Our rehab clinics want a robotic gait trainer: a stationary machine that holds up a patient who can't stand yet and takes them through real walking, so that two therapists no longer have to crouch and move the legs. We'd build about 60 a year. Patients weigh up to 150 kg, stand up to 1.85 m and come in wheelchairs. The chair has to roll in from behind, over no more than 15 mm, and the machine then lifts them about 1 m. One therapist should have them walking within ten minutes. Steps should be adjustable from 450 to 600 mm, at up to 3.5 km/h.

While they walk it should carry up to half their weight and follow the body's 50 mm rise and fall at each step. If the knees give way, it must catch them within 150 mm. If a leg cramps in swing, the foot must come free below 500 N and everything must stop. We also need a way to get someone down in a power cut. Handrails must take 750 N of leaning weight and 400 N sideways, and adjust over 200 mm. Expect four hours of walking a day, 250 days a year, for five years.

Therapy rooms give us 2.8 x 2.1 m of floor and a 2.8 m ceiling, and many are upstairs, so aim for 500 kg. It gets a normal 230 V socket, 1,600 W at most, in a dry room, and has to pass IEC 60601-1. The medical touch screen we buy has a VESA 100 mount. I want it built for under €25,000. We're a sheet-metal and welding shop with lathes and a mill; there's no money for moulds or castings, and only two fitters.

**Design reasoning**

### What a step asks for

At 600 mm a step, 3.5 km/h is 97 steps a minute. I design for 100: one crank turn gives two steps, so the cranks run at 50 rpm. In stance one foot may carry the whole patient, 1,500 N. The hoist carries the same, and half of it, 750 N, while walking. A 50 mm bob at that cadence peaks at 25 mm x 10.5 rad/s = 0.26 m/s.

### Five choices that set the layout

| Taken | Rejected | Why it loses |
|---|---|---|
| Two footplates led along a path | Leg braces over a treadmill | Thigh and shank lengths must be fitted to each patient, out of the ten minutes |
| One motor and a linkage | Three servo axes a foot | Six drives; a pitch axis alone holds 1,500 N x 150 mm = 225 N m. The €25,000 rules it out |
| Motor in the nose, belts to the cranks | Shaft straight between the cranks | It would cross the wheelchair's way at 345 mm height |
| Slow winch with springs in series | Fast servo winch | It must follow at 0.26 m/s and still hold safely; a self-locking winch needs only 40 mm/s |
| Two rails under each foot's carriage | One rail | 1,500 N x 242 mm = 363 N m is 15.8 kN across one 23 mm rail, but 4.7 kN on the inner of two rails 91 mm apart |

### Walking from one crank

On each side a crank, a 535 mm coupler and a 265 mm rocker form a four-bar. The rocker's nose pushes a foot rod, which rocks on the carriage and carries the pedal axle. A heel link from the coupler's nose tips the plate. The carriage travels 540 mm.

A throw of 95 to 185 mm gives steps of 385 to 670 mm. A self-locking Tr12 x 3 screw sets it by hand, 30 turns from end to end. A motor there would need slip rings on both cranks.

The pedal axle follows the same curve at every step length, so its slot in the well's wall is only 50 mm wide. Two sliding leaves keep it shut.

### Demand against capacity

| Place | Needs | Has |
|---|---|---|
| Cross shaft | 98 N m peak, estimated; to be measured | 100 N m rated; clutch slips at 140 |
| One belt | 140 N m / 51 mm = 2.75 kN at slip, plus pretension | 3 kN; pretension to be worked out, and if the sum is over, a wider belt or a lower slip torque |
| Inner runner | 4.7 kN | 32.7 kN |
| Carriage axle, 30 mm | 1,500 N x 272 mm = 408 N m, 154 MPa | C45; fatigue to be tested |
| Most loaded 6206 | 363 N m / 44 mm + 750 N = 9.0 kN | about 11 kN static |
| Winch | 1,500 N x 40 mm = 60 N m | 120 N m |
| Preload jack | 2 springs x 4 N/mm x 232 mm = 1.9 kN | 2.5 kN |
| Rope | 1.5 kN | 23 kN |

The foot rod's rear pivot is self-aligning, so the closed loop can't bind.

### Letting a foot go

The clutch guards the belts, not a leg. Each binding therefore stands on a steel plate that two 200 N magnets hold on two domes. A foot in swing frees it at 400 N, and a switch in the sole stops the drive. In stance the patient's weight seats it harder. The switch's lead runs through the pedal axle and lies in a loose spiral where foot rod and rocker fold.

### Hanging the patient

One 5 mm braided HMPE rope has no wires to break on 80 mm sheaves, the largest that the beam has room for. It runs under a sheave on a sprung yoke. Yoke travel of 50 mm gives 100 mm of rope, and the relief is set from 150 to 830 N at mid-stroke. Beyond that, pinned collars catch a fall. The beam spans two leaning columns that stand askew by 21°.

### Pieces for a shop without moulds

| Family | Material | Process and what it asks |
|---|---|---|
| Base frame, decks | S235, 50 x 30 tube, 5 mm plate | Sawn, laser cut, welded; rail beds and axle pads milled afterwards |
| Links | S235, 12 to 20 mm; horns C45 | Laser cut, then milled; bearings sit in turned, screwed-on hubs |
| Axles and pins | C45 | Turned; circlips or an end screw hold the bearings |
| Columns, beam | S235, 3 mm | Laser cut, bent, welded; each column shell in two parts |
| Skirts, well walls | DC01, 1.5 mm | Laser cut, bent, powder coated |
| Top covers, doors, panels, well floor | 5052, 1.5 to 3 mm | Laser cut and bent; aluminium for the mass limit |
| Footplates | 5052, 12 mm | Bent on a 24 mm radius; dowel holes reamed with the axle |
| Handrails | 304 tube, 33.7 x 3.2 | Bent, with welded posts |
| Sheaves, bushes, shutter tracks | Acetal | Turned or milled |

Bought: geared brake motor, winch, jack, belts, pulleys, profile rails, bearings, harness, bindings, screen and electrics.

### Power and cables

At full torque the gait drive would take 1,450 W. With 100 W for the 24 V loads and some 5% lost in the transformer, that is 1,550 W / 0.95 = 1,630 W at the plug. So the inverter must cap the drive at 1,400 W, which at full torque still gives 97 steps a minute. The hoist runs only while the drive stands. A 2,000 VA isolating transformer feeds the inverter and the medical supply. Inverter and supply sit on one tray in the control column. Cables cross along the floor ties and round the nose, clear of the well. A battery unit lowers the patient while a button is held.

### Two fitters' order of work

1. Weld and machine the frame; fit the well floor and the transformer.
2. Bolt in the cross shaft, built on the bench with its motor.
3. Fit rails and carriages, then hang cranks and belts with the cranks 180° apart. The drive slides 8 mm each way to tension the belts.
4. Add the links from the well, then walls with shutters, then footplates.
5. Raise the columns; lay the housing's cables; fit covers, beam, relief module and tray.
6. Wire the columns, reeve the rope, close up, and add rails, spreader and harness.

Doors reach the step screws, and column panels the hoist and tray. The handrails lift out to free the side covers. The rope is changed yearly.

### Check against the brief

The wider well with its larger bearings and axles, the buffer for the fall stop, the cut in mass, and the inverter's power cap and torque stop aren't yet in the model that follows. The well, the fall stop and the stop in stance hold up its release.

| Target | Verdict |
|---|---|
| 150 kg | To be tested; the bearings and axles above are the tight places |
| 1.85 m tall | Met: soles run about 0.15 m up, and the spreader rises to 2.25 m, or 2.15 m with the relief at its upper stop |
| Roll in over 15 mm | Step met, 12 mm; width missed: the well is 532 mm wide, and only 452 mm between its guards |
| Lift 1 m | Met: 1.2 m of rope, of which the relief takes up to 0.1 m |
| Ready in ten minutes | To be tested |
| Steps 450 to 600 mm, 3.5 km/h | Steps met: 385 to 670 mm. At 600 mm they give 3.6 km/h, but at full torque the power cap leaves 3.5 with nothing in hand, to be measured. At 450 mm it is only 2.7; the clinics must say whether they need more, which would take a faster drive |
| Half the weight, 50 mm bob | Met: 830 N, 100 mm; the pull varies by ±50 N |
| Catch within 150 mm | Missed as yet: the stop comes within 100 mm plus stretch, but hard; a buffer adds twice its squeeze, to be tested |
| Foot free below 500 N | 400 N by pull; sideways force and the stop to be tested |
| Power cut | Battery lowering; to be tested |
| Handrails | 750 N met, 154 MPa at mid-span against the 205 MPa yield of 304; 240 mm of adjustment met; 400 N sideways gives about 160 MPa at the rear post's pin hole, or 180 from the rail's rear end, and that post and the deck under the rear stand are to be tested |
| 5,000 hours | Rails: 8,100 km loaded against 14,000; the rest to be tested |
| Room | Met: 2.50 x 1.87 m, 2.54 m high |
| 500 kg | Missed: estimated 575 kg, to be weighed; 75 kg, and what a wider well adds, must come out of skirts, well walls, decks and columns, to be worked out |
| 230 V, 1,600 W | Not shown yet: with the drive capped, (1,400 W + 100 W) / 0.95 = 1,580 W; the cap is trimmed to the draw measured at the plug |
| IEC 60601-1 | To be tested |
| VESA 100 | Met: four holes for M4 on 100 x 100 mm |
| €25,000 | Not costed; one gait motor, hand-set steps and no moulds serve it |
| 60 a year, two fitters | Open; the fitting hours are to be timed on the first machine |

Weak spots remain. The well is 532 mm wide, and 452 mm between its guards, so a usual wheelchair doesn't roll right in; a wider well would lengthen the overhang of each foot. It must still be widened until the clinics' chairs pass the guards: the room leaves 0.23 m, for 0.68 m between them, to be checked against the widest chair. The 6206s would then carry 1,500 N x 357 mm / 44 mm + 750 N = 12.9 kN, so they and the carriage axles must be larger. A chair still stops at the pedals, behind the rope, so the lift out of it is to be tested. The fall stop is hard, and rope and harness take the shock. The yoke needs a rubber buffer between the springs, as the collars stand inside the coils and leave no room for one. The fixed stop that it meets is to be worked out, and the buffer chosen by drop tests; its squeeze counts twice in the 150 mm. A foot in stance isn't released, so the inverter must stop the drive when its torque jumps; the limit is to be found with a dummy leg. Both cranks must be set to the same tick by hand; nothing senses a mismatch, so a check before the start is to be worked out.

design.py (build123d, millimetres) builds the pieces and their assembly, and ends with product, the parts list, where each made piece names the folder of its shop programs. Its other words: bodies: what moves as one, the first standing still; joins: how the copies of a body hold; joints: a tree, each at 0 in the pose drawn; stops: copies that meet at the end of a range; loops: pins that close a linkage; couples: gears, screws, belts and cables; followers: pushed along until they touch; springs: their two ends; cables: drawn only; order: each copy with the way it comes from, and how far; show: about six seconds of the product at work; carries: the load of its use; yearly: how many are made in a year; spec: the ratings, loads, sizes and flows of such a product; drives: what moves each axis; tools: tool points with their payload; tolerances: datums, sizes and fits that matter, by piece. Part 1 of 7:

FILE: design.py
import cmath
import math
from contextlib import contextmanager
from functools import partial

from build123d import *


# The origin lies on the floor under the rope. The patient faces -y, so +x is the left foot's side.

# Housing
SKIN, COVER_T = 1.5, 2  # steel skirts, aluminium top covers
SKIN_R, COVER_R, COLUMN_R, RELIEF = 5, 6, 6, 1  # inner bend radii; a bend stops so far short of a corner
SKIRT_X, WELL_X = 539, 266  # outer face of the side skirts, face of the well's walls
SKIRT_LOW, LIP_LOW = 31, 6  # lower edges of the skirt and of its set-back lip
NOSE_Y, NOSE_LEAN, NOSE_X = -850, 8.5, 463  # foot of the front wall, its lean and half width
NOSE_CORNER_Y = -752  # where the cut corner meets the side
SEAM_Y = -570  # seam between nose and sides
TAIL_Y, TAIL_LEAN = 1620, 14  # foot of the rear wall and its lean
HUMP_Z, KNEE_Y, SLOPE = 602, 600, 13.4  # the top: level behind the knee, falling to the nose
TOP_OUT, TOP_IN, TOP_FRONT = 503, 298, -782  # edges of the top face
BEVEL_HUMP, BEVEL_SLOPE, BEVEL_NOSE_Z = 34, 48, 231  # lower edge of the bevels
BAND_HUMP, BAND_SLOPE, BAND_NOSE_Z = 83, 102, 173  # lower edge of the blue band
LAP, RIM_W, PUNCH_ROOM = 28, 18, 25  # the skirts rise behind the band and end in a rim, which stops short of the tail
SEAM = 0.4  # gap at seams and mitres
EDGE_BREAK = 0.2  # the large sheets that a hand meets are brushed as flat blanks, which breaks their cut edges by so much
SIDE_SCREWS = (-300, 100, 400, 950, 1300, 1540)  # along the lips and the well's walls
NOSE_SCREW_X, NOSE_SIDE_SCREW_Y = 149, -735
BAND_SCREWS_Y, TAIL_SCREWS_X, WELL_SCREWS_X, BAND_SCREW_UP = (-280, 950), (330, 470), (-180, 180), 13
GUARD_X, GUARD_LOW, GUARD_DEEP = 226, 250, 36.5
GUARD_FACE = ((-85, 320), (430, 443), (640, 443))  # front, knee and rear corner of its face
GUARD_FLARE, GUARD_RISE, GUARD_NIP = 20, 40, 34  # its bevels spread so far; the front corner is cut off
GUARD_STUDS = ((30, 320), (300, 320), (590, 320), (450, 400))
SLOT_W, SLOT_RUNS = 50, 16  # the slot in the wall follows the pedal axle, whose path is the same at every step length
WALL_SEAM_Y, SEAM_STRIP = 676, (40, 60, 500)  # the wall's seam, and the strip behind it
STRINGER_T, STRINGER_Z, STRINGER_FRONT, STRINGER_SCREW_IN = 4, 286, -458, 21  # backs the wall over its slot, from the front stand to a post
STRINGER_DEEP, STRINGER_WAIST = (30, 18), (30, 90)  # it narrows where the horn passes
LOW_STRINGER_Y, LOW_STRINGER_Z, WALL_LUG_T = (-430, 370), 127, 8  # and under its slot
WALL_POST_Y, WALL_POST_T, WALL_POST_TOP, WALL_POST_FOOT, WALL_POST_SCREW = 650, 3, 490, (300, 345, 32), (326, 630)
SLOPE_RIBS_Y, HUMP_RIBS_Y, RIB_T, RIB_DEEP, RIB_FINGER = (-330, 100, 530), (1120, 1420), 5, 20, 15  # ribs carry each side cover on its skirt and its wall, and hook behind the wall
BARRIERS = ((-520, 95), (1500, 180))  # light barriers at the toes and across the entry
DOOR_Y, DOOR_Z, DOOR_W, DOOR_H, DOOR_DEEP = 1015, 260, 360, 400, 22.5
DOOR_TRAVEL, DOOR_GUIDES, DOOR_STUDS = 340, ((-140, -175), (140, -175)), ((-39, 175), (39, 175))  # it slides rearward on two bushes in the lower slot; the upper slot only keeps it on
DOOR_BUSH_D, DOOR_POST_L, UPPER_SLOT_W = 8, 20, 10
GLIDE_W, GLIDE_Z = 14, 189  # foam pads, 30 thick when free, hold the door by friction
SWITCH_L, SWITCH_W, SWITCH_T, SWITCH_GAP = 88, 25, 13, 3  # door switch and its magnet, which switch within 7
HATCH_W, HATCH_H = 330, 300
PULL_L, PULL_W, PULL_T, PULL_Z, PULL_PITCH = 250, 16, 12, -55, 200  # black grip on the door's front edge
PLUG_AT = (531, -750, 12)  # the mains cord's connector lies behind the nose
TIE_TOP, TIE_SKIN, CORD_GAP, CORD_ROOM = 90, 2, 14, 62  # the mains cord leaves under the front wall of one tie
TIE_LUG_X, TIE_LUG_Z, TIE_LUG_W, TIE_LUG_T = 552, 60, 18, 4  # a screw in the front wall of the other
TIE_LUG_FOOT, TIE_LUG_BOLT = 30, 21  # its lug is screwed down, and comes off to let the rocker's axle out

# Shutter. Two leaves keep the pedal's slot shut: the axle carries one, and a pinion between two racks leads the other at half its speed
LEAF_T, LEAF_LOW, LEAF_TOP, LEAF_AHEAD, LEAF_BEHIND = 2, 144, 274, 367, 650  # the long leaf, from the axle
FRONT_LEAF_L, FRONT_LEAF_GAP, PINION_IN = 307, 35, 15  # the short leaf, and how near it comes to the axle
TRACK_L, TRACK_H, TRACK_LIP, GROOVE_W, GROOVE_DEEP, LEAF_PLAY = 550, 18, 2, 2.5, 6.2, 0.2
LOW_TRACKS_Y, TOP_TRACKS_Y, TRACK_PITCH, TRACK_HOLE_UP = (-290, 260), (-200, 350), 175, 6
SHOE_W, SHOE_H, SHOE_T, SHOE_Z, SHOE_SCREWS, SHOE_PLAY = 72, 112, 8, 211, (56, 72), 0.3  # the axle rises and falls in it
AXLE_SAG = 2  # more room under the axle, which sinks under the patient
RACK_W, RACK_H, WALL_RACK_Y, LEAF_RACK_Y, LEAF_RACK_SCREWS = 8, 12, (-480, -75), (-365, -45), (-350, -205, -60)  # module 1
PINION_D, PINION_FLANGE, PINION_POST_L = 20, 28, 20
AXLE_COLLAR_D, AXLE_COLLAR_L, AXLE_COLLAR_GAP = 58, 8, 3  # covers the slot round the axle

# Base frame
TUBE_W, TUBE_H, TUBE_WALL, TUBE_R, TUBE_Z = 50, 30, 2.5, 4, 19
FRAME_X, FRAME_FRONT, FRAME_REAR, FRAME_CUT = 512, -826, 1600, 72
CROSS_TUBES_Y = (-190, 250, 680, 1040, 1575)
FLOOR_BARS_Y, FLOOR_BAR_W, FLOOR_BAR_T, FLOOR_T, FLOOR_SCREW_X = (-530, -50, 430, 1000, 1570), 40, 5, 3, 225
STRIP_L, STRIP_W, STRIP_T, STRIPS = 500, 30, 8, 3  # rubber under each bay of the well's floor, which bears on the ground under a wheel
RAMP_START, RAMP_L, RAMP_ANGLE = 2, 48, 10  # the floor's rear edge is bent down to the ground
DECK_T, DECK_IN, DECK_OUT, DECK_FRONT, DECK_REAR = 5, 276, 497, -760, 1590
DECK_WINDOWS = ((324, 456, -400, -352), (324, 364, -325, -225), (324, 364, -155, 135), (324, 364, 285, 380), (324, 432, 405, 600),
                (324, 432, 715, 1005), (324, 382, 1075, 1160), (324, 456, 1175, 1240), (400, 456, 1262, 1368))  # inner, outer, front and rear edge
DECK_NOTCHES = ((428, 540, -730, -555), (250, 299, -800, -360), (250, 299, 400, 1630), (478, 540, -380, 420), (478, 540, 1150, 1630))  # the first lets a belt pass under its small pulley
FEET = ((410, -470), (343.5, 170), (410, 1120))  # levelling feet, reached under the covers and through the door
TIE_T, PAD_H, TIE_SCREW_X = 12, 3, (570, 690)
GUSSET_W, GUSSET_H, GUSSET_TIP = 38, 80, 6
CABLE_PORT_W, CABLE_PORT_H, CABLE_PORT_Z = 110, 40, 64
INNER_X = WELL_X + SKIN
FRAME_LOW, FRAME_TOP = TUBE_Z - TUBE_H / 2, TUBE_Z + TUBE_H / 2
DECK_Z, TIE_Z = FRAME_TOP + DECK_T, PAD_H + TIE_T
WELL_Y = SEAM_Y - COVER_T  # face of the well's front wall

# Gait linkage, as (y, z) in side view
# The rocker's nose swings the foot to and fro nearly evenly, and the coupler's nose tips it. For steps of 385, 545 and 670 the sole lands 4 degrees toe down, 4 and 16 toe up,
# and lifts its heel by 32, 38 and 43 degrees. As the feet pass, the swinging toe is 12, 24 and 39 above the ball of the standing foot. The plate stays 52 above the floor.
CRANK_AT, ROCKER_AT, GUIDE_Z = 990 + 345j, 515 + 96j, 300  # fixed pivots, height of the carriage's pivot
THROW, THROW_MIN, TICKS = 185, 95, 10  # crank radius for the longest and the shortest step
COUPLER_L, COUPLER_NOSE, ROCKER_L, ROCKER_NOSE = 535, 805, 265, 400 + 105j
ROD_L, ROD_NOSE = 375, -75 - 85j
LINK_L, HORN_L, HORN_ANGLE = 160, 245, -15
STRIDE_ANGLE = 268
LINK_T, ARM_T, BAR_T = 12, 15, 20  # plate thicknesses
HORN_X, ROD_X, CRANK_HUB_X, HORN_SPACER_L = 290, 366, 406, 8  # planes of the links
LONG_D, LONG_L, LONG_FLANGE, LONG_PCD, LONG_AT, LONG_T = 74, 71, 104, 88, 12, 8  # hub for two 6206
SHORT_D, SHORT_L, SHORT_FLANGE, SHORT_PCD, SHORT_AT, SHORT_T = 58, 37, 82, 70, 18, 6  # hub for two 6204
LONG_LIP, SHORT_LIP, SPACER_L, SWING_L = 4, 3, 28, 27  # the foot rod's rear hub holds one self-aligning 2204, so the loop can't bind
B6206, B6204, B2204, B6201 = (30, 62, 16), (20, 47, 14), (20, 47, 18), (12, 32, 10)  # ISO 15 bore, outside, width
BORE_CLIP = {62: (65, 2.15, 2, 5.5, 7.3), 47: (49.5, 1.85, 1.75, 4.4, 6.4), 32: (33.7, 1.3, 1.2, 3.2, 5.4)}  # DIN 472 groove, slot, thickness, back, lug
SHAFT_CLIP = {30: (28.6, 1.6, 1.5, 3.5, 5), 24: (22.9, 1.3, 1.2, 3.2, 4.4), 20: (19, 1.3, 1.2, 2.6, 4)}  # DIN 471, the same
AXLE_FLANGE, AXLE_FLANGE_T, AXLE_PCD, AXLE_NECK, PIN_NECK, CLIP_EDGE = 76, 10, 58, 38, 26, 3
AXLE_PAD_D, AXLE_PAD_T, ROOT_R = 84, 5, 0.8  # pads that are faced and bored after welding; the radius at a journal's shoulder
SQUARE, PILOT_D, PEDAL_FLANGE, PEDAL_PCD, DOWEL_D, DOWEL_PITCH = 31, 20, 70, 54, 10, 50
PEDAL_PILOT_L = 9  # in the footplate
SQUARE_PLAY = 0.1  # across the axle's flats, in the horn's broached square
PEDAL_SHANK, PEDAL_NECK, AXLE_CAP_T, AXLE_CAP_AT, PIN_SHOULDER = 44, 40, 7, -24 - 111j, 40  # the cap's screw is reached through the carriage, as the feet pass
AXLE_CAP_SINK = 22.4  # for ISO 10642 M10
AXLE_BORE, LEAD_WAY, LEAD_R = 11, 6, 46  # the release switch's lead runs through the axle and out along the horn
LEAD_LOOP_L, LEAD_LOOP_GAP = 350, 6  # from foot rod to rocker it lies in a loose spiral round the rod pin, which opens and shuts like a clock spring
BAR_W, BAR_ROOT, BAR_BEVEL, BAR_STOP_UP, BAR_EAR = 36, 58, 7, 12, (37, 53)  # crank bar
BLOCK_L, BLOCK_W, BLOCK_WEB, BLOCK_PLAY, BLOCK_SCREWS, CRANK_PIN_FLANGE = 80, 84, 6, 0.5, (36, 68), 90  # step block
GIB_L, GIB_BACK, GIB_LOW, GIB_PIN_AT, CLAMP_UP = 60, 26, 9, (20, 21.5), 14.5  # a star knob wedges two gibs on the bar's bevels, and the bar against the crank pin's flange
STEP_SCREW_AT, STEP_LEAD, STEP_NUT_D, STEP_NUT_L, STEP_KNOB_AT, STEP_KNOB_L = (-66, 13), 3, 20, 24, 190, 24  # a self-locking Tr12 x 3 moves the block
PLUNGER_THREAD, PLUNGER_TRAVEL, KNOB_D = 15.5, 10, 31
PLATE_FOOT, PLATE_GUSSETS_Y, INDEX_SENSOR_R = (440, 1115), (570, 890, 1075), 80  # side plate
GUIDES_X, GUIDE_Y, GUIDE_L, GUIDE_PITCH, GUIDE_SCREWS = (298, 389), 23, 680, 60, 11  # two rails a side: the inner runner carries 5 kN under 150 kg, for 14,000 km
GUIDE_W, GUIDE_RAIL_H, GUIDE_H, RUNNER_L, RUNNER_SCREWS = 23, 22, 40, 104.6, (35, 50)  # size 25 profile rail to ISO 12090
BED_W, BED_L, BED_T, BED_SHOULDER, BUFFER_OFF = 34, 730, 10, 2, 352  # seat and shoulder are milled after welding
CARRIAGE_L, CARRIAGE_R, CARRIAGE_T, WEB_T, WEB_Y, WEB_TIP, CARRIAGE_EDGES = 124, 58, 19, 8, 50, 20, (274, 432)
SOLE_DROP, SOLE_TOE, SOLE_HEEL, SOLE_W, SOLE_T, SOLE_R, TREAD_T = 88, 20, 275, 140, 12, 24, 2
SOLE_BROW = 90  # the cheek keeps its full height so far behind the axle
FOOT_X, PEDAL_X, BINDING_AT, BINDING_SCREWS = 102, 200, 150, (80, 40)
RELEASE_L, RELEASE_W, RELEASE_T, POT_D, POT_H, POT_PITCH = 250, 70, 5, 32, 7, 140
DOME_D, DOME_R, DOME_TOP, DOME_SHANK, DOME_PITCH, RELEASE_SWITCH, SLIT_W, SLIT_L = 20, 27, 6, 12, 210, (32, 20, 8), 10, 48  # the domes meet the plate at 22 degrees
ROD_END_B, ROD_END_H, ROD_END_OUT, LINK_D = 16, 54, 36, 20  # M12 rod ends
LONG_SPAN, SHORT_SPAN = 2 * B6206[2] + SPACER_L, 2 * B6204[2]
HEEL_X = HORN_X + ARM_T + HORN_SPACER_L + ROD_END_B / 2
COUPLER_X = HEEL_X + ROD_END_B / 2 + HORN_SPACER_L
COUPLER_HUB_X, ROD_HUB_X, ROD_SHORT_X = COUPLER_X + LINK_T - SHORT_AT, ROD_X + LONG_AT, ROD_X + SHORT_AT  # the foot rod's hubs point inward
BAR_X, ROCKER_X = CRANK_HUB_X + LONG_AT - BAR_T, CRANK_HUB_X + LONG_AT - ARM_T
AXLE_GAP = 2  # between a hub and the plate that carries its axle
PLATE_X, UPRIGHT_X = CRANK_HUB_X + LONG_L + AXLE_GAP, ROD_X + ARM_T + AXLE_GAP

# Gait drive: 1.1 kW, 1400 rpm, 14:1 in the gearbox and 2:1 in the belts, for 100 steps a minute
# At that cadence and the longest step, links and legs ask 98 N m at most of the cross shaft, and 1.5 kN of a belt.
# A friction clutch behind the motor slips at 140 N m, 2.75 kN in one belt. It guards the drive; the bindings' release guards the legs.
BELT_PITCH, BELT_W, BELT_TEETH, SMALL_TEETH, LARGE_TEETH, BELT_X = 8, 30, 473, 40, 80, 452  # HTD 8M
SHAFT_D, SHAFT_L, SHAFT_Z = 30, 940, DECK_Z + ARM_T + 42.9
KEY_W, KEY_H, KEY_DEEP, KEY_L, PULLEY_KEY_X = 8, 7, 4, 40, 445  # DIN 6885 A
PILLOW_X, PILLOW_L, PILLOW_BOLTS, PILLOW_FOOT = 398, 165, 121, 17  # UCP206
LUG_W, LUG_H, LUG_GAP, LUG_SCREW_UP = 30, 36, 12, 23  # belt tensioner
TAKE_UP, CLAMP_BAR_L, CLAMP_BAR_W = 8, 146, 28  # the drive slides so far each way, with its bolts and a tapped bar under each deck
GEAR_X, GEAR_W, MOTOR_AT, GEAR_BOLTS = -240, 90, -82 + 80j, (-110 - 28j, -105 + 22j)  # from the cross shaft
MOTOR_D, CLUTCH_L, MOTOR_L, BRAKE_L, ENCODER_L, TORQUE_T = 156, 60, 235, 85, 35, 8  # IEC frame 80

# Handrails
RAIL_X, RAIL_D, RAIL_WALL, RAIL_BEND_R = 343, 33.7, 3.2, 100
RAIL_FRONT, RAIL_FALL, RAIL_RUN, RAIL_KNEE, RAIL_TAIL = -518 + 1034j, 1.5, 1170, 14, 925
POST_Y, REAR_POST_Y, REAR_POST_D, REAR_POST_WALL = -445, 1315, 30, 3
RAIL_PITCH, RAIL_TRAVEL, INDEX_Z, INDEX_D = 40, 120, 408, 10.1  # index holes; it goes this far up and down
SOCKET_D, SOCKET_TOP, SOCKET_SEAT = 66, 430, 335
STAND_D, STAND_WALL, REAR_STAND_TOP, SPIGOT_SCREW_DOWN = 60, 4, 570, 18
STAND_GUSSET_L, STAND_GUSSET_KNEE, STAND_GUSSET_LOW, STAND_GUSSET_R = 100, 56, 18, 15  # braces the front stand from the side tube, and passes under the belt
STAND_FOOT, STAND_FOOT_T, STAND_SCREWS, STAND_SHIFT = (76, 124), 8, (36, 92), 5  # the rear stand is slid to its post and then screwed down
SOCKET_BORE, LINER_D, LINER_L, LINER_PLAY, BUSH_PLAY = 36, 40, 12, 0.4, (0.6, 3)  # the front post, 33.7 +-0.17, runs in two liners; the rear bush is oval
POST_SLOT = (42, 90)  # in the cover, round the rear post
REAR_POST_LOW, SEAT_T, RAIL_SPRING_D, RAIL_SPRING_WIRE, RAIL_SPRING_COILS, RAIL_SPRING_FREE = 335, 10, 42, 2.5, 39, 500  # 37 +-20 N carry the rail's rear end, so it doesn't cock
POD_Y, POD_W, POD_H, POD_R, POD_LOW = -418, 38, 38, 66, 2  # button pod on the rail, from the rail's axis
POD_BUTTON_D, POD_BUTTON_DEEP, POD_BUTTON_TILT = 20, 8, 20
POD_SCREWS, LEAD_HOLE_D, LEAD_HOLE_AT, GROMMET_D = (4, 26), 10, -20, 12
PIN_Z, PIN_D, PIN_OUT, PIN_GUIDE_D, PIN_GUIDE_WALL, PIN_GUIDE_END = 477, 10, 80, 16, 2.5, 508  # a pin through the skirt carries the rear post
CAP_T, NOTCH_EARS = 4, 7
POST_LOW = DECK_Z + RAIL_TRAVEL
SPIGOT_LOW, COUPLING_Z, COUPLING_L, COUPLING_BUSH_L = POST_LOW + RAIL_TRAVEL + 3, POST_LOW + 103, 70, 10  # a coupling in the button's lead, which leaves 100 for the shut coil at the lowest setting
SLACK_Z, SLACK_R, SLACK_PITCH, SLACK_TURNS = 900, 10, 40, 7  # above it the lead lies in loose turns, which let the coupling be drawn out of the post
RAIL_OUT = SOCKET_TOP - POST_LOW + 10  # lifted so far, both posts are free

# Portal. It stands askew: the hoist column leans forward, the control column backward.
SKEW, COLUMN_T, COLUMN_LOW, COLUMN_TOP = 21, 3, 5, 2542
COLUMNS = {  # inner face x, front edge y, width and depth, at the foot and at the head
    -1: ((741, 561, 246, 455), (467, 100, 160, 226)),
    1: ((734, -642, 146, 264), (482, -247, 124, 226)),
}
TIES = {-1: (596, 280, SKEW), 1: (-622, 222, 0)}  # front edge at the column, depth, skew
RETURN_W, PANEL_EDGE, PANEL_SCREW_IN, PANEL_SCREWS_Z = 42, 14, 29, (165, 750, 1335, 1920, 2505)
FOOT_T, FOOT_BOLTS = 8, {-1: ((50, 170), (70, 215, 360)), 1: ((36, 92), (62, 135, 208))}  # across and along the foot
BEAM_FRONT, BEAM_DEEP, BEAM_LOW, BEAM_H, BEAM_RETURN = -60, 180, 2438, 98, 24
END_T, BEAM_BOLTS, LID_SCREWS_X = 10, ((26, 28), (26, 72), (148, 28), (148, 72)), (-380, 0, 380)
BEAM_RIBS, BEAM_RIB_H, BEAM_RIB_T = (-92, 20), 36, 6  # across the beam's floor, on each side of the centre sheave
WALL_PAD_L, WALL_PAD_W, WALL_PAD_T, WALL_PAD_PITCH = 100, 30, 10, 70
STOP_AT, RESET_AT, POWER_AT = (46, 1182), (99, 1145), (166, 1349)  # from the inner edge, height
STOP2_AT, MAINS_AT, LOWERING_AT = (90, 1500), (65, 1520), (65, 1600)  # on the rear faces
SCREEN_AT, SCREEN_W, SCREEN_H, SCREEN_T, DISPLAY = (-698, 190, 1632), 390, 264, 44, (344, 194, 9)
VESA, VESA_PLATE, ARM_D, ARM_WALL, ARM_FOOT, ARM_PITCH, BRACKET_T = 100, 120, 40, 3, 80, 60, 6  # VESA 100

# Hoist and weight relief. u runs forward, v up the column and w out from its inner face
ROPE_D, SHEAVE_PITCH, SHEAVE_D, SHEAVE_W, SHEAVE_LIP = 5, 80, 88, 28, 4  # the largest sheave that the beam has room for
ROPE_GROOVE, GROOVE_FLANK, EYE_D, TOGGLE_L, TOGGLE_D = 5.5, 22, 11, 28, 12  # a round groove; the rope's spliced eyes pass holes of 11, and a toggle holds each
CHEEK_T, CHEEK_L, CHEEK_H, CHEEK_GAP, CHEEK_FOOT, AXLE_UP = 4, 84, 93, 30, 42, 46  # the cheeks stand 3 beyond the rim, and are the yoke's down stop
CHEEK_SCREWS, KEEPER_AT, HEAD_SHELF_OUT = (64, 68), (31, 82), 128
OUTLET_D, OUTLET_T, OUTLET_NECK, OUTLET_BORE = 40, 7, 24, 17  # the rope swings 7 degrees before it meets the rounded mouth
OUTLET_FLAT = 11  # from its axis; keeps it from turning in the beam
ROPE_W, RODS_OFF, GUIDE_ROD_D, BACK_T, SHELF_T = 105, 56, 20, 8, 12
BACK_OUTLINE = ((42, 190), (42, 720), (18, 800), (18, 1305), (-165, 1305), (-165, 700), (-262, 480), (-262, 190))
BACK_WINDOWS = ((-68, 342, 100, 140), (-72, 985, 120, 200), (-40, 680, 66, 240))  # the plate is whole above the winch, whose pull bends it there
JUNCTION_AT, SAFETY_BOX_AT, SENSOR_PITCH = (16, 340), (-135, 600), 104
MODULE_PADS = ((-50, 225), (-110, 850), (-115, 1115))
LOW_SHELF_V, TOP_SHELF_V, RELIEF_TRAVEL, PRELOAD_TRAVEL, PRELOAD_SET = 523, 1235, 50, 170, 90
COLLAR_D, COLLAR_L, COLLAR_PIN = 25, 16, 6  # the yoke's upper stop, pinned to each rod
BUSH_D, BUSH_L, BUSH_FLANGE, BUSH_FLANGE_T = 25, 36, 38, 4
SPRING_D, SPRING_WIRE, SPRING_COILS, SPRING_FREE = 36, 5, 54, 560  # 4 N/mm each: the relief is set from 150 to 830 N at mid stroke
JACK_H, JACK_SCREWS, JACK_LEAD, JACK_COLLAR_D = 60, (40, 68), 4, 24
HAND_R, HAND_ARM_T, HAND_GAP, HAND_SHAFT_D, HANDLE_D, HANDLE_L = 130, 10, 16, 18, 30, 99
HAND_BEARING, HAND_BEARING_T, HAND_BEARING_PITCH, HAND_PLAY = (92, 34), 10, 72, 0.3  # it is lined up on the shaft and then screwed down
WINCH_V, WINCH_H, WINCH_SCREWS, DRUM_FLANGE, DRUM_W, DRUM_WALL, DRUM_BORE = 300, 62, 84, 104, 40, 5, 25
TRAVEL_SENSOR_AT, HOIST_UP, HOIST_DOWN, DRUM_TURNS = (29, 657), 230, 970, 6.5
MAGNET_AT, MAGNET_SIZE, MAGNET_PITCH = (49, -66), (14, 26, 8), 16  # on the yoke, beside that sensor
BACK_W = COLUMN_T + WALL_PAD_T + BACK_T  # face of the back plate
JACK_U, TURN_U, DRUM_U = -SHEAVE_PITCH / 2, -1.5 * SHEAVE_PITCH, -2.5 * SHEAVE_PITCH
YOKE_V = LOW_SHELF_V + CHEEK_H
PRELOAD_V = TOP_SHELF_V - SHELF_T - BUSH_L - PRELOAD_SET
SPRING_L = PRELOAD_V - YOKE_V - ARM_T - 2 * BUSH_FLANGE_T
ROPE_Z = BEAM_LOW + COLUMN_T + AXLE_UP + SHEAVE_PITCH / 2

# Swivel, spreader and harness
SWIVEL_D, SWIVEL_LOW, SWIVEL_L, SWIVEL_CONE, SWIVEL_TIP, SWIVEL_CAP_T = 58, 2066, 98, 28, 38, 8
SWIVEL_FLOOR, SWIVEL_THREAD, SWIVEL_PITCH, SWIVEL_SPIGOT = 14, 36, 1.5, 16
SWIVEL_FLATS, SWIVEL_FLATS_UP = 55, 46  # for a spanner
CAP_HOLE_D, CAP_HOLE_PITCH = 5, 36  # for a pin spanner
SPREADER_Z, SLEEVE_D, SLEEVE_L, BEAD_D, BEAD_W, SLEEVE_SOCKET = 2023, 44, 146, 50, 8, 50
BOW_D, BOW_WALL, BOW_FLAT, BOW_R, BOW_ANGLE, BOW_RUN = 38, 2, 60, 120, 15, 92
HOOK_T, HOOK_EYE, HOOK_RIM, HOOK_AT, BOW_CAP_T = 10, (28, 46), 10, (28, 11), 4
LATCH_AT, LATCH_PIN, LATCH_GRIP, LATCH_SWING = 2 + 39j, 3, HOOK_T + 3.2, 19  # a sprung latch hangs from the hook's tip
VEST_Y, VEST_RX, VEST_RY, VEST_LOW, VEST_TOP, VEST_T, VEST_GAP = 25, 172, 122, 1005, 1300, 10, 50
BELTS_Z, BELT_H, STRAP_W, STRAP_T, ADJUSTER_Z, CROTCH_Z = (1085, 1160, 1235), 38, 26, 3, 1768, 850

# Electrical tray in the control column: u, v, width, length and height of each unit
TRAY_W, TRAY_LOW, TRAY_TOP, TRAY_T, TRAY_RIM = 146, 235, 1510, 2, 14
TRAY_PADS_V = (255, 1490)
EARTH_AT, DECK_EARTH, COLUMN_EARTH_Y, PANEL_EARTH_Z = (55, 280), (485, -420), -420, 200  # earth points of tray, frame, column and panel
UNITS = {"Terminal block": (-8, 305, 90, 36, 36), "Mains filter": (-8, 365, 84, 50, 36), "Inrush limiter": (-8, 440, 84, 50, 36), "Lowering unit": (-10, 1395, 116, 130, 70),
         "Frequency inverter": (-4, 630, 130, 250, 60), "Power supply": (-4, 895, 115, 215, 30), "Safety relay": (-42, 1085, 45, 100, 70), "Hoist driver": (28, 1085, 64, 100, 36)}
TRANSFORMER_AT, TRANSFORMER_D, TRANSFORMER_H = (402, 1484), 205, 95  # it lies on the left deck, behind the rear stand
SINK_L, SINK_H, SINK_BASE, SINK_LEG, SINK_FINS, FIN_T, FIN_PITCH = 280, 50, 8, 8, 7, 2.5, 13  # under the inverter: its 45 W in the heaviest gait warm it by 41 K
RESISTOR_AT, RESISTOR_SIZE, RESISTOR_PITCH = (335, -640), (60, 215, 30), 200  # the braking heat goes into the left deck, in the nose
BOARD_PORTS = {"supply": -48, "brake": -34, "inverter": -17, "hoist": 2, "relay": 18, "signals": 39}  # terminals along its rear edge
BOARD_V, BOARD_W, BOARD_L, BOARD_T, BOARD_HOLES, BOARD_UP = 1235, 110, 130, 2, (100, 120), 10

PITCHES = {3: 0.5, 4: 0.7, 5: 0.8, 6: 1, 8: 1.25, 10: 1.5, 12: 1.75, 16: 2}  # ISO 261 coarse
CLEAR = {3: 3.4, 4: 4.5, 5: 5.5, 6: 6.6, 8: 9, 10: 11, 12: 13.5}  # ISO 273 medium
CLINCH_HOLE, STANDOFF_HOLE, RIVET_HOLE, RIVET_L = 6.4, {3: 4.2, 5: 7.1}, {4: 6, 5: 7}, 8
X, Y, Z = Vector(1, 0, 0), Vector(0, 1, 0), Vector(0, 0, 1)
LOW = (Align.CENTER, Align.CENTER, Align.MIN)
HIGH = (Align.CENTER, Align.CENTER, Align.MAX)


def tan(degrees):
    return math.tan(math.radians(degrees))


def turn(degrees):
    return cmath.rect(1, math.radians(degrees))


def xy(point):
    return point.real, point.imag


def unit(way):
    return way / abs(way)


def at(origin, z=Z, x=None):
    return Location(Plane(origin=origin, x_dir=x, z_dir=z))


def grid(across, along):
    return [(a * across / 2, b * along / 2) for a in (-1, 1) for b in (-1, 1)]


def ring(pcd, start=45):
    return [xy(pcd / 2 * turn(start + 90 * k)) for k in range(4)]


def meet(*planes):
    """The point that three planes share."""
    a, b, c = (p.z_dir for p in planes)
    u, v, w = (p.z_dir.dot(p.origin) for p in planes)
    return (b.cross(c) * u + c.cross(a) * v + a.cross(b) * w) / a.dot(b.cross(c))


def flat(normal, point):
    return Plane(origin=point, z_dir=normal)


def px(x):
    return flat(X, (x, 0, 0))


def py(y):
    return flat(Y, (0, y, 0))


def pz(z):
    return flat(Z, (0, 0, z))


def corners(plane, *edges):
    """The corners of a wall that lies in a plane and is bounded by other planes in turn."""
    return [meet(plane, a, b) for a, b in zip(edges, edges[1:] + edges[:1])]


def flipped(points):
    return [Vector(-p.X, p.Y, p.Z) for p in points]


def lobes(*circles):
    """A sketch drawn taut round circles (x, y, radius), given anticlockwise."""
    spots = [(complex(x, y), r) for x, y, r in circles]
    normals = [(q - p) / abs(q - p) * cmath.rect(1, -math.acos((r - s) / abs(q - p))) for (p, r), (q, s) in zip(spots, spots[1:] + spots[:1])]
    edges = []
    for k, (p, r) in enumerate(spots):
        before, after, (q, s) = normals[k - 1], normals[k], spots[(k + 1) % len(spots)]
        if r:
            middle = before * cmath.rect(1, cmath.phase(after / before) % math.tau / 2)
            edges.append(Edge.make_three_point_arc(*[xy(p + r * n) for n in (before, middle, after)]))
        edges.append(Edge.make_line(xy(p + r * after), xy(q + s * after)))
    return Face(Wire(edges))


def section(*outline):
    """Half the section of a turned piece: corners (diameter, z) or (diameter, z, chamfer); a negative chamfer is a radius."""
    spots, points = [Vector(c[0] / 2, 0, c[1]) for c in outline], []
    for k, corner in enumerate(outline):
        ways = [(spots[j % len(spots)] - spots[k]).normalized() for j in (k - 1, k + 1)]
        points += [spots[k] + way * corner[2] for way in ways] if len(corner) > 2 and corner[2] > 0 else [spots[k]]
    face = Face(Wire.make_polygon(points))
    for spot, corner in zip(spots, outline):
        if len(corner) > 2 and corner[2] < 0:
            face = face.fillet_2d(-corner[2], [face.vertices().sort_by_distance(spot)[0]])
    return face


def tapped(d, deep, place):
    """The room of a blind tapped hole below a place: thread, tap drill and its point."""
    core, floor = round(d - PITCHES[d], 1), deep + 3 * PITCHES[d]
    return place * Solid.revolve(section((0, 0), (d, 0), (d, -deep), (core, -deep), (core, -floor), (0, -floor - 0.3 * core)), 360, Axis.Z)


def pierced(d, t, places):
    """The rooms of holes square through a sheet, at places on one of its faces."""
    return [place * Solid.make_cylinder(d / 2, 2 * t + 1, Plane.XY.offset(-t - 0.5)) for place in places]


def window(w, h, r, t, place, brushed=False):
    """The room of a round-cornered opening square through a sheet, at a place on its outer face. Brushed, both mouths are chamfered."""
    outline = lambda more: lobes(*[(a * (w / 2 - r), b * (h / 2 - r), r + more) for a, b in ((1, 1), (-1, 1), (-1, -1), (1, -1))])
    if not brushed:
        return place * Pos(0, 0, -t - 0.5) * Solid.extrude(outline(0), (0, 0, 2 * t + 1))
    land, mouth = (Pos(0, 0, -EDGE_BREAK) * Solid.extrude(outline(more), (0, 0, high)) for more, high in ((0, 2 * EDGE_BREAK - t), (2 * EDGE_BREAK, 3 * EDGE_BREAK)))
    mouth = mouth.chamfer(2 * EDGE_BREAK, None, rims(mouth, [0]))
    return place * land.fuse(mouth, mouth.mirror(Plane.XY.offset(-t / 2)))


def folded(walls, bends, t, outward, r=None, gap=SEAM, only=None, rounds=None, relief=0, brushed=False):
    """Sheet metal: walls by the corners of their outer faces, and the pairs that a bend joins; other common edges are mitred seams.
    outward is the side that the first wall faces. Each wall is sketched short of its bends and extruded inward, each bend is revolved.
    Brushed, the cut edges of the walls and of the bends' reliefs are chamfered."""
    r, walls = r or t, {name: [Vector(p) for p in points] for name, points in walls.items()}
    sides = lambda name: list(zip(walls[name], walls[name][1:] + walls[name][:1]))
    normal = lambda name: sum((a.cross(b) for a, b in sides(name)), Vector()).normalized()

    def common(one, other):
        for i, (a, b) in enumerate(sides(one)):
            way = (b - a).normalized()
            for j, (c, d) in enumerate(sides(other)):
                low, high = sorted(((c - a).dot(way), (d - a).dot(way)))
                if max((p - a).cross(way).length for p in (c, d)) < 1e-3 and min(high, (b - a).length) - max(low, 0) > 1:
                    return i, j, way, (d - c).dot(way) > 0

    done = list(walls)[:1]
    if normal(done[0]).dot(outward) < 0:
        walls[done[0]].reverse()
    for name in done:
        for other in walls:
            if other not in done and (edge := common(name, other)):
                if edge[3]:
                    walls[other].reverse()
                done.append(other)
    short, folds = {name: [0.0] * len(walls[name]) for name in walls}, []
    for k, one in enumerate(done):
        for other in done[k + 1:]:
            if edge := common(one, other):
                i, j, way, _ = edge
                angle = math.atan2(normal(one).cross(normal(other)).dot(way), normal(one).dot(normal(other)))
                bent = (one, other) in bends or (other, one) in bends
                short[one][i] = short[other][j] = (r * bent + t * (angle > 0)) * abs(math.tan(angle / 2)) + gap / 2 * (not bent)
                folds += [(one, other, i, j, way, angle)] * bent
    inset, solids = {}, {}
    for name in only or walls:
        n = normal(name)
        lines = [flat(n.cross(b - a), a).offset(s) for (a, b), s in zip(sides(name), short[name])]
        inset[name] = corners(flat(n, walls[name][0]), lines[-1], *lines[:-1])
        face = Face(Wire.make_polygon(inset[name]))
        free = [p for k, p in enumerate(inset[name]) if not short[name][k] and not short[name][k - 1]]
        if name in (rounds or {}):
            face = face.fillet_2d(rounds[name], [v for v in face.vertices() if any((Vector(v) - p).length < 1e-3 for p in free)])
        wall = Solid.extrude(face, -n * t)
        roots = [lines[side] for one, other, i, j, *_ in folds for owner, side in ((one, i), (other, j)) if owner == name]
        joined = [line for line, s in zip(lines, short[name]) if s]  # a mitre is shut on the inside
        inside, *_, outside = wall.faces().sort_by(Axis((0, 0, 0), n))
        cut = [e for skin, shut in ((inside, joined), (outside, roots)) for e in skin.edges() if all(abs(line.to_local_coords(e @ 0.5).Z) > 1e-3 for line in shut)]
        solids[name] = wall.chamfer(EDGE_BREAK, None, cut) if brushed and cut else wall
    bevel = Face(Wire.make_polygon(ring(2 * EDGE_BREAK, 0)))
    for one, other, i, j, way, angle in folds:
        if one in inset and other in inset:
            n, start = normal(one), inset[one][i]
            ends = [sorted((inset[name][(e + k) % len(inset[name])] - start).dot(way) for k in (0, 1)) for name, e in ((one, i), (other, j))]
            cornered = [any(short[name][(e + k) % len(short[name])] for name, e, k in ((one, i, k), (other, j, -k))) for k in (-1, 1)]
            a, b = (start + way * s for s in (max(ends[0][0], ends[1][0]) + relief * cornered[0], min(ends[0][1], ends[1][1]) - relief * cornered[1]))
            axis = Axis(a - n * (r + t), way) if angle > 0 else Axis(a + n * r, -way)
            strip = Face(Wire.make_polygon([a, b, b - n * t, a - n * t]))
            tips = [v for v in strip.vertices() for p, relieved in zip((a, b), cornered) if brushed and relief and relieved and abs((Vector(v) - p).dot(way)) < 1e-3]
            solids[one, other] = Solid.revolve(strip.chamfer_2d(EDGE_BREAK, EDGE_BREAK, tips) if tips else strip, abs(math.degrees(angle)), axis)
            for name, e in ((one, i), (other, j)):
                for corner in (inset[name][e], inset[name][(e + 1) % len(inset[name])]):
                    past = max((corner - b).dot(way), 0) + min((corner - a).dot(way), 0)
                    if brushed and abs(past) > 2 * RELIEF:  # the wall runs on past its bend
                        solids[name] -= [at(corner - normal(name) * deep, way, normal(name)) * Solid.extrude(bevel, (0, 0, -past)) for deep in (0, t)]
    first, *others = solids.values()
    return first.fuse(*others, tol=1e-4)


def rims(piece, sides=(0, -1)):
    """The edges of a flat piece's outline and windows, on its underside (0) and its top (-1)."""
    return [edge for side in sides for edge in piece.faces().sort_by(Axis.Z)[side].edges() if not edge.is_closed]


def tube(length, start=0, end=0):
    """Frame tube along Y about its middle line, with mitred ends."""
    with BuildPart() as part:
        with BuildSketch(Plane.XZ):
            RectangleRounded(TUBE_W, TUBE_H, TUBE_R)
            RectangleRounded(TUBE_W - 2 * TUBE_WALL, TUBE_H - 2 * TUBE_WALL, TUBE_R - TUBE_WALL, mode=Mode.SUBTRACT)
        extrude(amount=length / 2 + TUBE_W, both=True)
        split(bisect_by=flat((tan(start), -1, 0), (0, -length / 2, 0)), keep=Keep.BOTTOM)
        split(bisect_by=flat((-tan(end), 1, 0), (0, length / 2, 0)), keep=Keep.BOTTOM)
    return part.part



def knee(p, q, a, b, side):
    """The joint of two links, a long from p and b long from q."""
    d = abs(q - p)
    along = (a * a - b * b + d * d) / (2 * d)
    return p + (q - p) / d * complex(along, side * math.sqrt(a * a - along * along))


def foot_rod_pivots(b):
    """Rod pin, carriage and pedal axle, with the rocker pin at b."""
    q = ROCKER_AT + (b - ROCKER_AT) / ROCKER_L * ROCKER_NOSE
    c = complex(q.real - math.sqrt(ROD_L**2 - (q.imag - GUIDE_Z) ** 2), GUIDE_Z)
    return q, c, c + (q - c) / ROD_L * ROD_NOSE


def linkage(crank):
    """Pivots of one side, with the crank pointing that way: crank pin, rocker pin, coupler's nose, rod pin, carriage, pedal axle, horn's tip."""
    a = CRANK_AT + THROW * crank
    b = knee(a, ROCKER_AT, COUPLER_L, ROCKER_L, -1)
    p, (q, c, m) = a + unit(b - a) * COUPLER_NOSE, foot_rod_pivots(b)
    return a, b, p, q, c, m, knee(m, p, HORN_L, LINK_L, -1)


ROCKER_FRONT, ROCKER_REAR = (knee(CRANK_AT, ROCKER_AT, COUPLER_L + k * THROW, ROCKER_L, -1) - ROCKER_AT for k in (1, -1))
AXLE_PATH = [foot_rod_pivots(ROCKER_AT + ROCKER_FRONT * (ROCKER_REAR / ROCKER_FRONT) ** (k / SLOT_RUNS))[2] for k in range(SLOT_RUNS + 1)]
SMALL_R, LARGE_R = (teeth * BELT_PITCH / math.tau for teeth in (SMALL_TEETH, LARGE_TEETH))
BELT_C = (BELT_TEETH - (SMALL_TEETH + LARGE_TEETH) / 2) * BELT_PITCH / 2
BELT_C -= (LARGE_R - SMALL_R) ** 2 / (2 * BELT_C)
BELT_OPEN = math.asin((LARGE_R - SMALL_R) / BELT_C)
BELT_RUN = BELT_C * math.cos(BELT_OPEN)
SHAFT_AT = complex(CRANK_AT.real - math.sqrt(BELT_C**2 - (CRANK_AT.imag - SHAFT_Z) ** 2), SHAFT_Z)
BELT_WAY = (CRANK_AT - SHAFT_AT) / BELT_C
KEY_WAY = BELT_WAY * cmath.rect(1, math.pi / 2 + BELT_OPEN)
MESH = math.degrees(cmath.phase(KEY_WAY) + BELT_RUN / LARGE_R)  # a tooth of the belt lies in a groove of the crank's pulley
CRANK_WAY = turn(MESH + round((STRIDE_ANGLE - MESH) * LARGE_TEETH / 360) * 360 / LARGE_TEETH)

# ---- Planes of the housing

SLOPE_PLANE = flat((0, -tan(SLOPE), 1), (0, KNEE_Y, HUMP_Z))
FRONT = flat((0, -1, tan(NOSE_LEAN)), (0, NOSE_Y, SKIRT_LOW))
TAIL = flat((0, 1, tan(TAIL_LEAN)), (0, TAIL_Y, SKIRT_LOW))
CORNER = flat(Vector(SKIRT_X - NOSE_X, NOSE_CORNER_Y - NOSE_Y, 0).cross(Vector(-0.03, tan(NOSE_LEAN), 1)), (NOSE_X, NOSE_Y, SKIRT_LOW))
CORNER_LIP = flat((1, -1, 0), (FRAME_X, FRAME_FRONT + FRAME_CUT, 0)).offset(SKIN)


def below(drop):
    """The plane that lies so far under the sloping top."""
    return flat(SLOPE_PLANE.z_dir, SLOPE_PLANE.origin - Z * drop)


def tail_screws():
    return [at(meet(TAIL, px(x), pz(HUMP_Z - BAND_HUMP + BAND_SCREW_UP)), TAIL.z_dir) for x in TAIL_SCREWS_X]


def band_screws():
    return [(y, min(meet(below(BAND_SLOPE), px(0), py(y)).Z, HUMP_Z - BAND_HUMP) + BAND_SCREW_UP) for y in BAND_SCREWS_Y]


def nose_screws():
    places = []
    for s in (-1, 1):
        corner = Vector(s * (FRAME_X - FRAME_CUT / 2), FRAME_FRONT + FRAME_CUT / 2, TUBE_Z)
        way = Vector(s, -1, 0).normalized()
        places += [at((s * NOSE_SCREW_X, FRAME_FRONT - SKIN, TUBE_Z), -Y), at(corner + way * SKIN, way), at((s * (FRAME_X + SKIN), NOSE_SIDE_SCREW_Y, TUBE_Z), X * s)]
    return places


WELL_BAND_Z = meet(below(BAND_SLOPE), px(0), py(SEAM_Y)).Z

# ---- Planes of the portal

BEAM_WAY = Vector(1, -tan(SKEW), 0).normalized()
BEAM_ACROSS = Z.cross(BEAM_WAY)


def column(s):
    """The inner, front, outer and rear face of a column, each facing out."""
    ends = []
    for (x, y, wide, deep), z in zip(COLUMNS[s], (COLUMN_LOW, COLUMN_TOP)):
        inner = Vector(s * x, y, z)
        outer = inner + Vector(1, -tan(SKEW), 0) * s * wide
        ends.append((inner, outer, inner + Y * deep, outer + Y * deep))
    rise = [top - low for low, top in zip(*ends)]
    low = ends[0]
    return (flat(rise[0].cross(Y) * s, low[0]), flat(BEAM_WAY.cross(rise[0]), low[0]), flat(Y.cross(rise[1]) * s, low[1]), flat(rise[2].cross(BEAM_WAY), low[2]))


def opening(s, inset):
    """Planes along the front and the rear edge of a column's outer face, so far in from them."""
    _, front, _, rear = column(s)
    return [flat(face.z_dir, face.origin + Y * way * inset) for face, way in ((front, 1), (rear, -1))]


def on_face(s, face, spot):
    """A place on the front (1) or rear (3) face of a column, so far from the inner edge and so high."""
    faces = column(s)
    edge = meet(faces[0], faces[face], pz(spot[1]))
    return at(edge + BEAM_WAY * (s * spot[0] / BEAM_WAY.X), faces[face].z_dir, BEAM_WAY)


def foot_bolts(s):
    inner, front, _, _ = column(s)
    corner = meet(inner, front, pz(TIE_Z))
    return [(corner.X + s * a, corner.Y - s * a * tan(SKEW) + b) for a in FOOT_BOLTS[s][0] for b in FOOT_BOLTS[s][1]]


def panel_screws(s):
    outer = column(s)[2]
    return [at(meet(outer, edge, pz(z)), outer.z_dir) for edge in opening(s, PANEL_SCREW_IN) for z in PANEL_SCREWS_Z]

def tie_faces(s):
    """Front and rear face of a floor tie's cover."""
    y, deep, skew = TIES[s]
    across, start = Vector(tan(skew), 1, 0), Vector(s * COLUMNS[s][0][0], y, 0)
    return flat(-across, start), flat(across, start + Y * deep)


def tie_edges(s):
    """Front and rear edge of the plate under that cover."""
    front, rear = tie_faces(s)
    return front.offset(-TIE_SKIN if s < 0 else -CORD_ROOM), rear.offset(-TIE_SKIN)


def tie_screws(s):
    rear = tie_faces(s)[1]
    return [at(meet(rear, px(s * x), pz(TIE_Z - TIE_T / 2)), rear.z_dir) for x in TIE_SCREW_X]


def tie_lug_screw():
    front = tie_faces(-1)[0]
    return at(meet(front, px(-TIE_LUG_X), pz(TIE_LUG_Z)), front.z_dir, BEAM_WAY)


def tie_lug_bolt():
    return Pos((tie_lug_screw() * Pos(0, TIE_Z - TIE_LUG_Z + TIE_LUG_T, -TIE_SKIN - TIE_LUG_BOLT)).position)


def port(s, face):
    """Where the cables pass a face on their way along a floor tie."""
    front, rear = tie_faces(s)
    middle = front.offset(-TIES[s][1] * (0.27 if s < 0 else 0.57))
    return at(meet(face, middle, pz(CABLE_PORT_Z)), face.z_dir, Y)


def beam_end(s):
    """A frame on a column's inner face at the beam's lower front corner: x rearward, y up the face."""
    inner = column(s)[0]
    return Plane(origin=meet(inner, flat(BEAM_ACROSS, (0, BEAM_FRONT, 0)), pz(BEAM_LOW)), x_dir=Y, z_dir=inner.z_dir * -s)


def inside_frame(s, up, through):
    """A frame on the inner face of a column that starts at floor level under a point: y up the column, z into it."""
    inner = column(s)[0]
    foot = through - inner.z_dir * (through - inner.origin).dot(inner.z_dir)
    return Plane(origin=foot - up * (foot.Z / up.Z), x_dir=up.cross(-inner.z_dir), z_dir=-inner.z_dir)


def rise(s, *faces):
    lines = [(meet(column(s)[0], column(s)[k], pz(COLUMN_LOW)), meet(column(s)[0], column(s)[k], pz(COLUMN_TOP))) for k in faces]
    return sum((b - a for a, b in lines), Vector()).normalized(), sum((a for a, _ in lines), Vector()) / len(lines)


ROPE_UP = rise(-1, 1)[0]
ROPE_CORNER = meet(column(-1)[0].offset(-ROPE_W), flat(BEAM_ACROSS, (0, 0, 0)), pz(ROPE_Z))
MODULE = inside_frame(-1, ROPE_UP, ROPE_CORNER)
TRAY = inside_frame(1, *rise(1, 1, 3))
HEAD_UP = (ROPE_UP - BEAM_WAY * ROPE_UP.dot(BEAM_WAY)).normalized()
HEAD_REACH = SHEAVE_PITCH / 2 * tan(ROPE_UP.get_angle(BEAM_WAY) / 2)
HEAD_SEAT = Plane(origin=ROPE_CORNER + BEAM_WAY * HEAD_REACH - HEAD_UP * (SHEAVE_PITCH / 2 + AXLE_UP), x_dir=BEAM_WAY, z_dir=HEAD_UP)
BEAM_SEAT = Plane(origin=Vector(0, 0, BEAM_LOW + COLUMN_T) - BEAM_WAY * SHEAVE_PITCH / 2, x_dir=BEAM_WAY, z_dir=Z)
JACK_V = TOP_SHELF_V + JACK_H / 2
SCREEN_FOOT = Plane(origin=meet(column(-1)[1], px(SCREEN_AT[0]), pz(SCREEN_AT[2])), x_dir=BEAM_WAY, z_dir=column(-1)[1].z_dir)
RAIL_WAY, RAIL_DOWN = turn(-RAIL_FALL), turn(-RAIL_FALL - RAIL_KNEE)
RAIL_CORNER = RAIL_FRONT + RAIL_RUN * RAIL_WAY
REAR_POST_TOP = (RAIL_CORNER + RAIL_DOWN * (REAR_POST_Y - RAIL_CORNER.real) / RAIL_DOWN.real).imag
FRONT_POST_TOP = (RAIL_FRONT + RAIL_WAY * (POST_Y - RAIL_FRONT.real) / RAIL_WAY.real).imag
POD_AT = POD_Y - RAIL_FRONT.real
POD_BUTTON = at((*xy(1j * (POD_H - POD_R) + POD_R * turn(90 + POD_BUTTON_TILT)), 0), (*xy(turn(90 + POD_BUTTON_TILT)), 0))
BOW_END = complex(SLEEVE_L / 2 - SLEEVE_SOCKET + BOW_FLAT, -BOW_R) + (BOW_RUN + 1j * BOW_R) * turn(-BOW_ANGLE)


# ---- Base frame

MITRE = 22.5
MITRE_IN = TUBE_W / 2 * tan(MITRE)
SIDE_TUBE_FRONT = FRAME_FRONT + FRAME_CUT + MITRE_IN
SIDE_TUBE_L, INNER_TUBE_L = FRAME_REAR - SIDE_TUBE_FRONT, FRAME_REAR - FRAME_FRONT - TUBE_W
NOSE_TUBE_L, CORNER_TUBE_L = 2 * (FRAME_X - FRAME_CUT - MITRE_IN), FRAME_CUT * math.sqrt(2) - 2 * MITRE_IN
CROSS_TUBE_L = FRAME_X - INNER_X - 2 * TUBE_W


def wall_holes(ys):
    return pierced(RIVET_HOLE[5], TUBE_WALL, [at((TUBE_W / 2, y, 0), X) for y in ys])


def make_side_tube():
    with BuildPart() as part:
        add(tube(SIDE_TUBE_L, start=-MITRE))
        add(wall_holes([y - FRAME_REAR + SIDE_TUBE_L / 2 for y in (NOSE_SIDE_SCREW_Y, *SIDE_SCREWS)]), mode=Mode.SUBTRACT)
    return part.part


def make_inner_tube():
    with BuildPart() as part:
        add(tube(INNER_TUBE_L))
        add(wall_holes([y - FRAME_REAR + INNER_TUBE_L / 2 for y in SIDE_SCREWS]), mode=Mode.SUBTRACT)
    return part.part


def make_nose_tube():
    with BuildPart() as part:
        add(tube(NOSE_TUBE_L, -MITRE, MITRE))
        add(wall_holes((-NOSE_SCREW_X, NOSE_SCREW_X)), mode=Mode.SUBTRACT)
    return part.part


def make_corner_tube():
    with BuildPart() as part:
        add(tube(CORNER_TUBE_L, -MITRE, MITRE))
        add(wall_holes((0,)), mode=Mode.SUBTRACT)
    return part.part


def make_well_tube():
    with BuildPart() as part:
        add(tube(2 * INNER_X))
        add(wall_holes(WELL_SCREWS_X), mode=Mode.SUBTRACT)
    return part.part


def make_cross_tube():
    with BuildPart() as part:
        add(tube(CROSS_TUBE_L))
    return part.part


def make_floor_bar():
    with BuildPart() as part:
        with BuildSketch():
            Rectangle(2 * INNER_X, FLOOR_BAR_W)
            with GridLocations(2 * FLOOR_SCREW_X, 0, 2, 1):
                Circle(2, mode=Mode.SUBTRACT)  # M4
        extrude(amount=FLOOR_BAR_T)
    return part.part


def make_well_floor():
    x, tip = WELL_X - 0.5, complex(FRAME_REAR, FLOOR_T) + RAMP_L * turn(-RAMP_ANGLE)
    edge = lambda y, z: [Vector(-x, y, z), Vector(x, y, z)]
    walls = {"floor": edge(SEAM_Y, FLOOR_T) + edge(FRAME_REAR + RAMP_START, FLOOR_T)[::-1], "ramp": edge(FRAME_REAR + RAMP_START, FLOOR_T) + edge(*xy(tip + RAMP_START))[::-1]}
    with BuildPart() as part:
        add(folded(walls, [("floor", "ramp")], FLOOR_T, Z, COVER_R, rounds={"floor": 3, "ramp": 10}, brushed=True))
        with Locations([(s * FLOOR_SCREW_X, y, FLOOR_T) for s in (-1, 1) for y in FLOOR_BARS_Y]):
            CounterSinkHole(CLEAR[4] / 2, 4.5, counter_sink_angle=90)
    return part.part


RESISTOR_SCREWS = [(RESISTOR_AT[0], RESISTOR_AT[1] + k * RESISTOR_PITCH / 2) for k in (-1, 1)]


def take_up_slots():
    with BuildSketch() as slots:
        with GridLocations(0, PILLOW_BOLTS, 1, 2):
            SlotCenterToCenter(2 * TAKE_UP, CLEAR[12], rotation=90)
    return slots.sketch


def make_deck():
    with BuildPart() as part:
        with BuildSketch():
            Polygon((DECK_IN, DECK_FRONT), (DECK_OUT, DECK_FRONT), (DECK_OUT, DECK_REAR), (DECK_IN, DECK_REAR), align=None)
            for inner, outer, front, rear in DECK_WINDOWS + DECK_NOTCHES:
                with Locations(((inner + outer) / 2, (front + rear) / 2)):
                    RectangleRounded(outer - inner, rear - front, 15, mode=Mode.SUBTRACT)
            with Locations(TRANSFORMER_AT, *[(RAIL_X + x, REAR_POST_Y + y) for x, y in grid(*STAND_SCREWS)]):
                Circle(4, mode=Mode.SUBTRACT)  # M8
            with Locations(*FEET):
                Circle(5, mode=Mode.SUBTRACT)  # M10
            with Locations(DECK_EARTH, *RESISTOR_SCREWS):
                Circle(2.5, mode=Mode.SUBTRACT)  # M5
            with Locations(WALL_POST_SCREW):
                Circle(3, mode=Mode.SUBTRACT)  # M6
            add(Pos(PILLOW_X, SHAFT_AT.real) * take_up_slots(), mode=Mode.SUBTRACT)
            with Locations((RAIL_X, POST_Y)):
                Circle(GROMMET_D / 2, mode=Mode.SUBTRACT)  # for the rail button's lead
        extrude(amount=DECK_T)
        chamfer(rims(part), EDGE_BREAK)
    return part.part


def make_rail_bed():
    with BuildPart() as part:
        Box(BED_W, BED_L, BED_T + BED_SHOULDER, align=LOW)
        with Locations((GUIDE_W / 2, 0, BED_T)):
            Box(BED_W, BED_L, BED_SHOULDER, align=(Align.MAX, Align.CENTER, Align.MIN), mode=Mode.SUBTRACT)  # the rail's seat
        with GridLocations(0, GUIDE_PITCH, 1, GUIDE_SCREWS):
            Hole(3)  # M6
        with GridLocations(0, 2 * BUFFER_OFF, 1, 2):
            Hole(3)  # M6
    return part.part


def make_bearing_pad():
    with BuildPart() as part:
        with BuildSketch():
            Rectangle(BED_W, PILLOW_L + 2 * TAKE_UP)
            add(take_up_slots(), mode=Mode.SUBTRACT)
        extrude(amount=ARM_T)
    return part.part


def make_clamp_bar():
    with BuildPart() as part:
        with BuildSketch():
            RectangleRounded(CLAMP_BAR_W, CLAMP_BAR_L, 8)
            with GridLocations(0, PILLOW_BOLTS, 1, 2):
                Circle(6, mode=Mode.SUBTRACT)  # M12
        extrude(amount=LINK_T)
    return part.part


def make_tension_lug():
    with BuildPart() as part:
        with BuildSketch():
            add(lobes((-LUG_W / 2, 0, 0), (LUG_W / 2, 0, 0), (LUG_W / 2 - 6, LUG_H - 6, 6), (6 - LUG_W / 2, LUG_H - 6, 6)))
            with Locations((0, LUG_SCREW_UP)):
                Circle(4, mode=Mode.SUBTRACT)  # M8
        extrude(amount=LINK_T)
    return part.part


def make_gusset():
    with BuildPart() as part:
        with BuildSketch():
            Polygon((0, 0), (GUSSET_W, 0), (GUSSET_W, GUSSET_TIP), (GUSSET_TIP, GUSSET_H), (0, GUSSET_H), align=None)
        extrude(amount=LINK_T)
    return part.part


def axle_seat(point):
    """The way for a stub axle, and four M8."""
    with BuildSketch() as holes:
        with Locations(xy(point)):
            Circle(AXLE_NECK / 2 + 1)
            with Locations(ring(AXLE_PCD)):
                Circle(4)
    return holes.sketch


def make_axle_pad():
    with BuildPart() as part:
        Cylinder(AXLE_PAD_D / 2, AXLE_PAD_T, align=LOW)
        Hole(AXLE_NECK / 2)
        with Locations(ring(AXLE_PCD)):
            Hole(CLEAR[8] / 2)
    return part.part


def make_side_plate():
    front, rear = PLATE_FOOT
    with BuildPart() as part:
        with BuildSketch():
            add(lobes((front, DECK_Z, 0), (rear, DECK_Z, 0), (*xy(CRANK_AT), 62), (*xy(ROCKER_AT), 56)))
            add([axle_seat(CRANK_AT), axle_seat(ROCKER_AT)], mode=Mode.SUBTRACT)
            add(lobes((605, 78, 18), (855, 78, 18), (895, 312, 18), (605, 160, 18)), mode=Mode.SUBTRACT)
            add(lobes((955, 100, 22), (1020, 100, 22), (990, 185, 22)), mode=Mode.SUBTRACT)
            with Locations(xy(CRANK_AT - 1j * INDEX_SENSOR_R)):
                Circle(6, mode=Mode.SUBTRACT)  # M12 x 1 for the index sensor
        extrude(amount=LINK_T)
    return part.part


def make_torque_bracket():
    front, rear = FRAME_FRONT + TUBE_W, WELL_Y - SKIN - TUBE_W
    top = SHAFT_AT + GEAR_BOLTS[1]
    with BuildPart() as part:
        with BuildSketch():
            add(lobes((front, FRAME_LOW + TUBE_R, 0), (rear, FRAME_LOW + TUBE_R, 0), (rear, FRAME_TOP, 0), (top.real - 4, top.imag, top.real - 4 - front)))
            with Locations([xy(SHAFT_AT + bolt) for bolt in GEAR_BOLTS]):
                SlotCenterToCenter(2 * TAKE_UP, CLEAR[10], mode=Mode.SUBTRACT)
        extrude(amount=TORQUE_T)
    return part.part


def stand(low, top):
    with BuildPart() as part:
        with BuildSketch():
            Circle(STAND_D / 2)
            Circle(STAND_D / 2 - STAND_WALL, mode=Mode.SUBTRACT)
        extrude(amount=top - low)
        with Locations(at((0, 0, top - SPIGOT_SCREW_DOWN - low), X)):
            Cylinder(CLEAR[6] / 2, STAND_D, align=LOW, mode=Mode.SUBTRACT)
    return part.part


def make_front_stand():
    return stand(DECK_Z, SOCKET_SEAT)


def make_stand_gusset():
    """x outward from the front stand's wall, y up from the deck."""
    knee = (STAND_GUSSET_KNEE, STAND_GUSSET_LOW)
    with BuildPart() as part:
        with BuildSketch() as outline:
            Polygon((0, 0), (STAND_GUSSET_L, 0), (STAND_GUSSET_L, STAND_GUSSET_LOW), knee, (GUSSET_TIP, GUSSET_H), (0, GUSSET_H), align=None)
            fillet(outline.vertices().sort_by_distance((*knee, 0))[0], STAND_GUSSET_R)
        extrude(amount=LINK_T)
    return part.part


WALL_LUG_L = RAIL_X - INNER_X - STRINGER_SCREW_IN
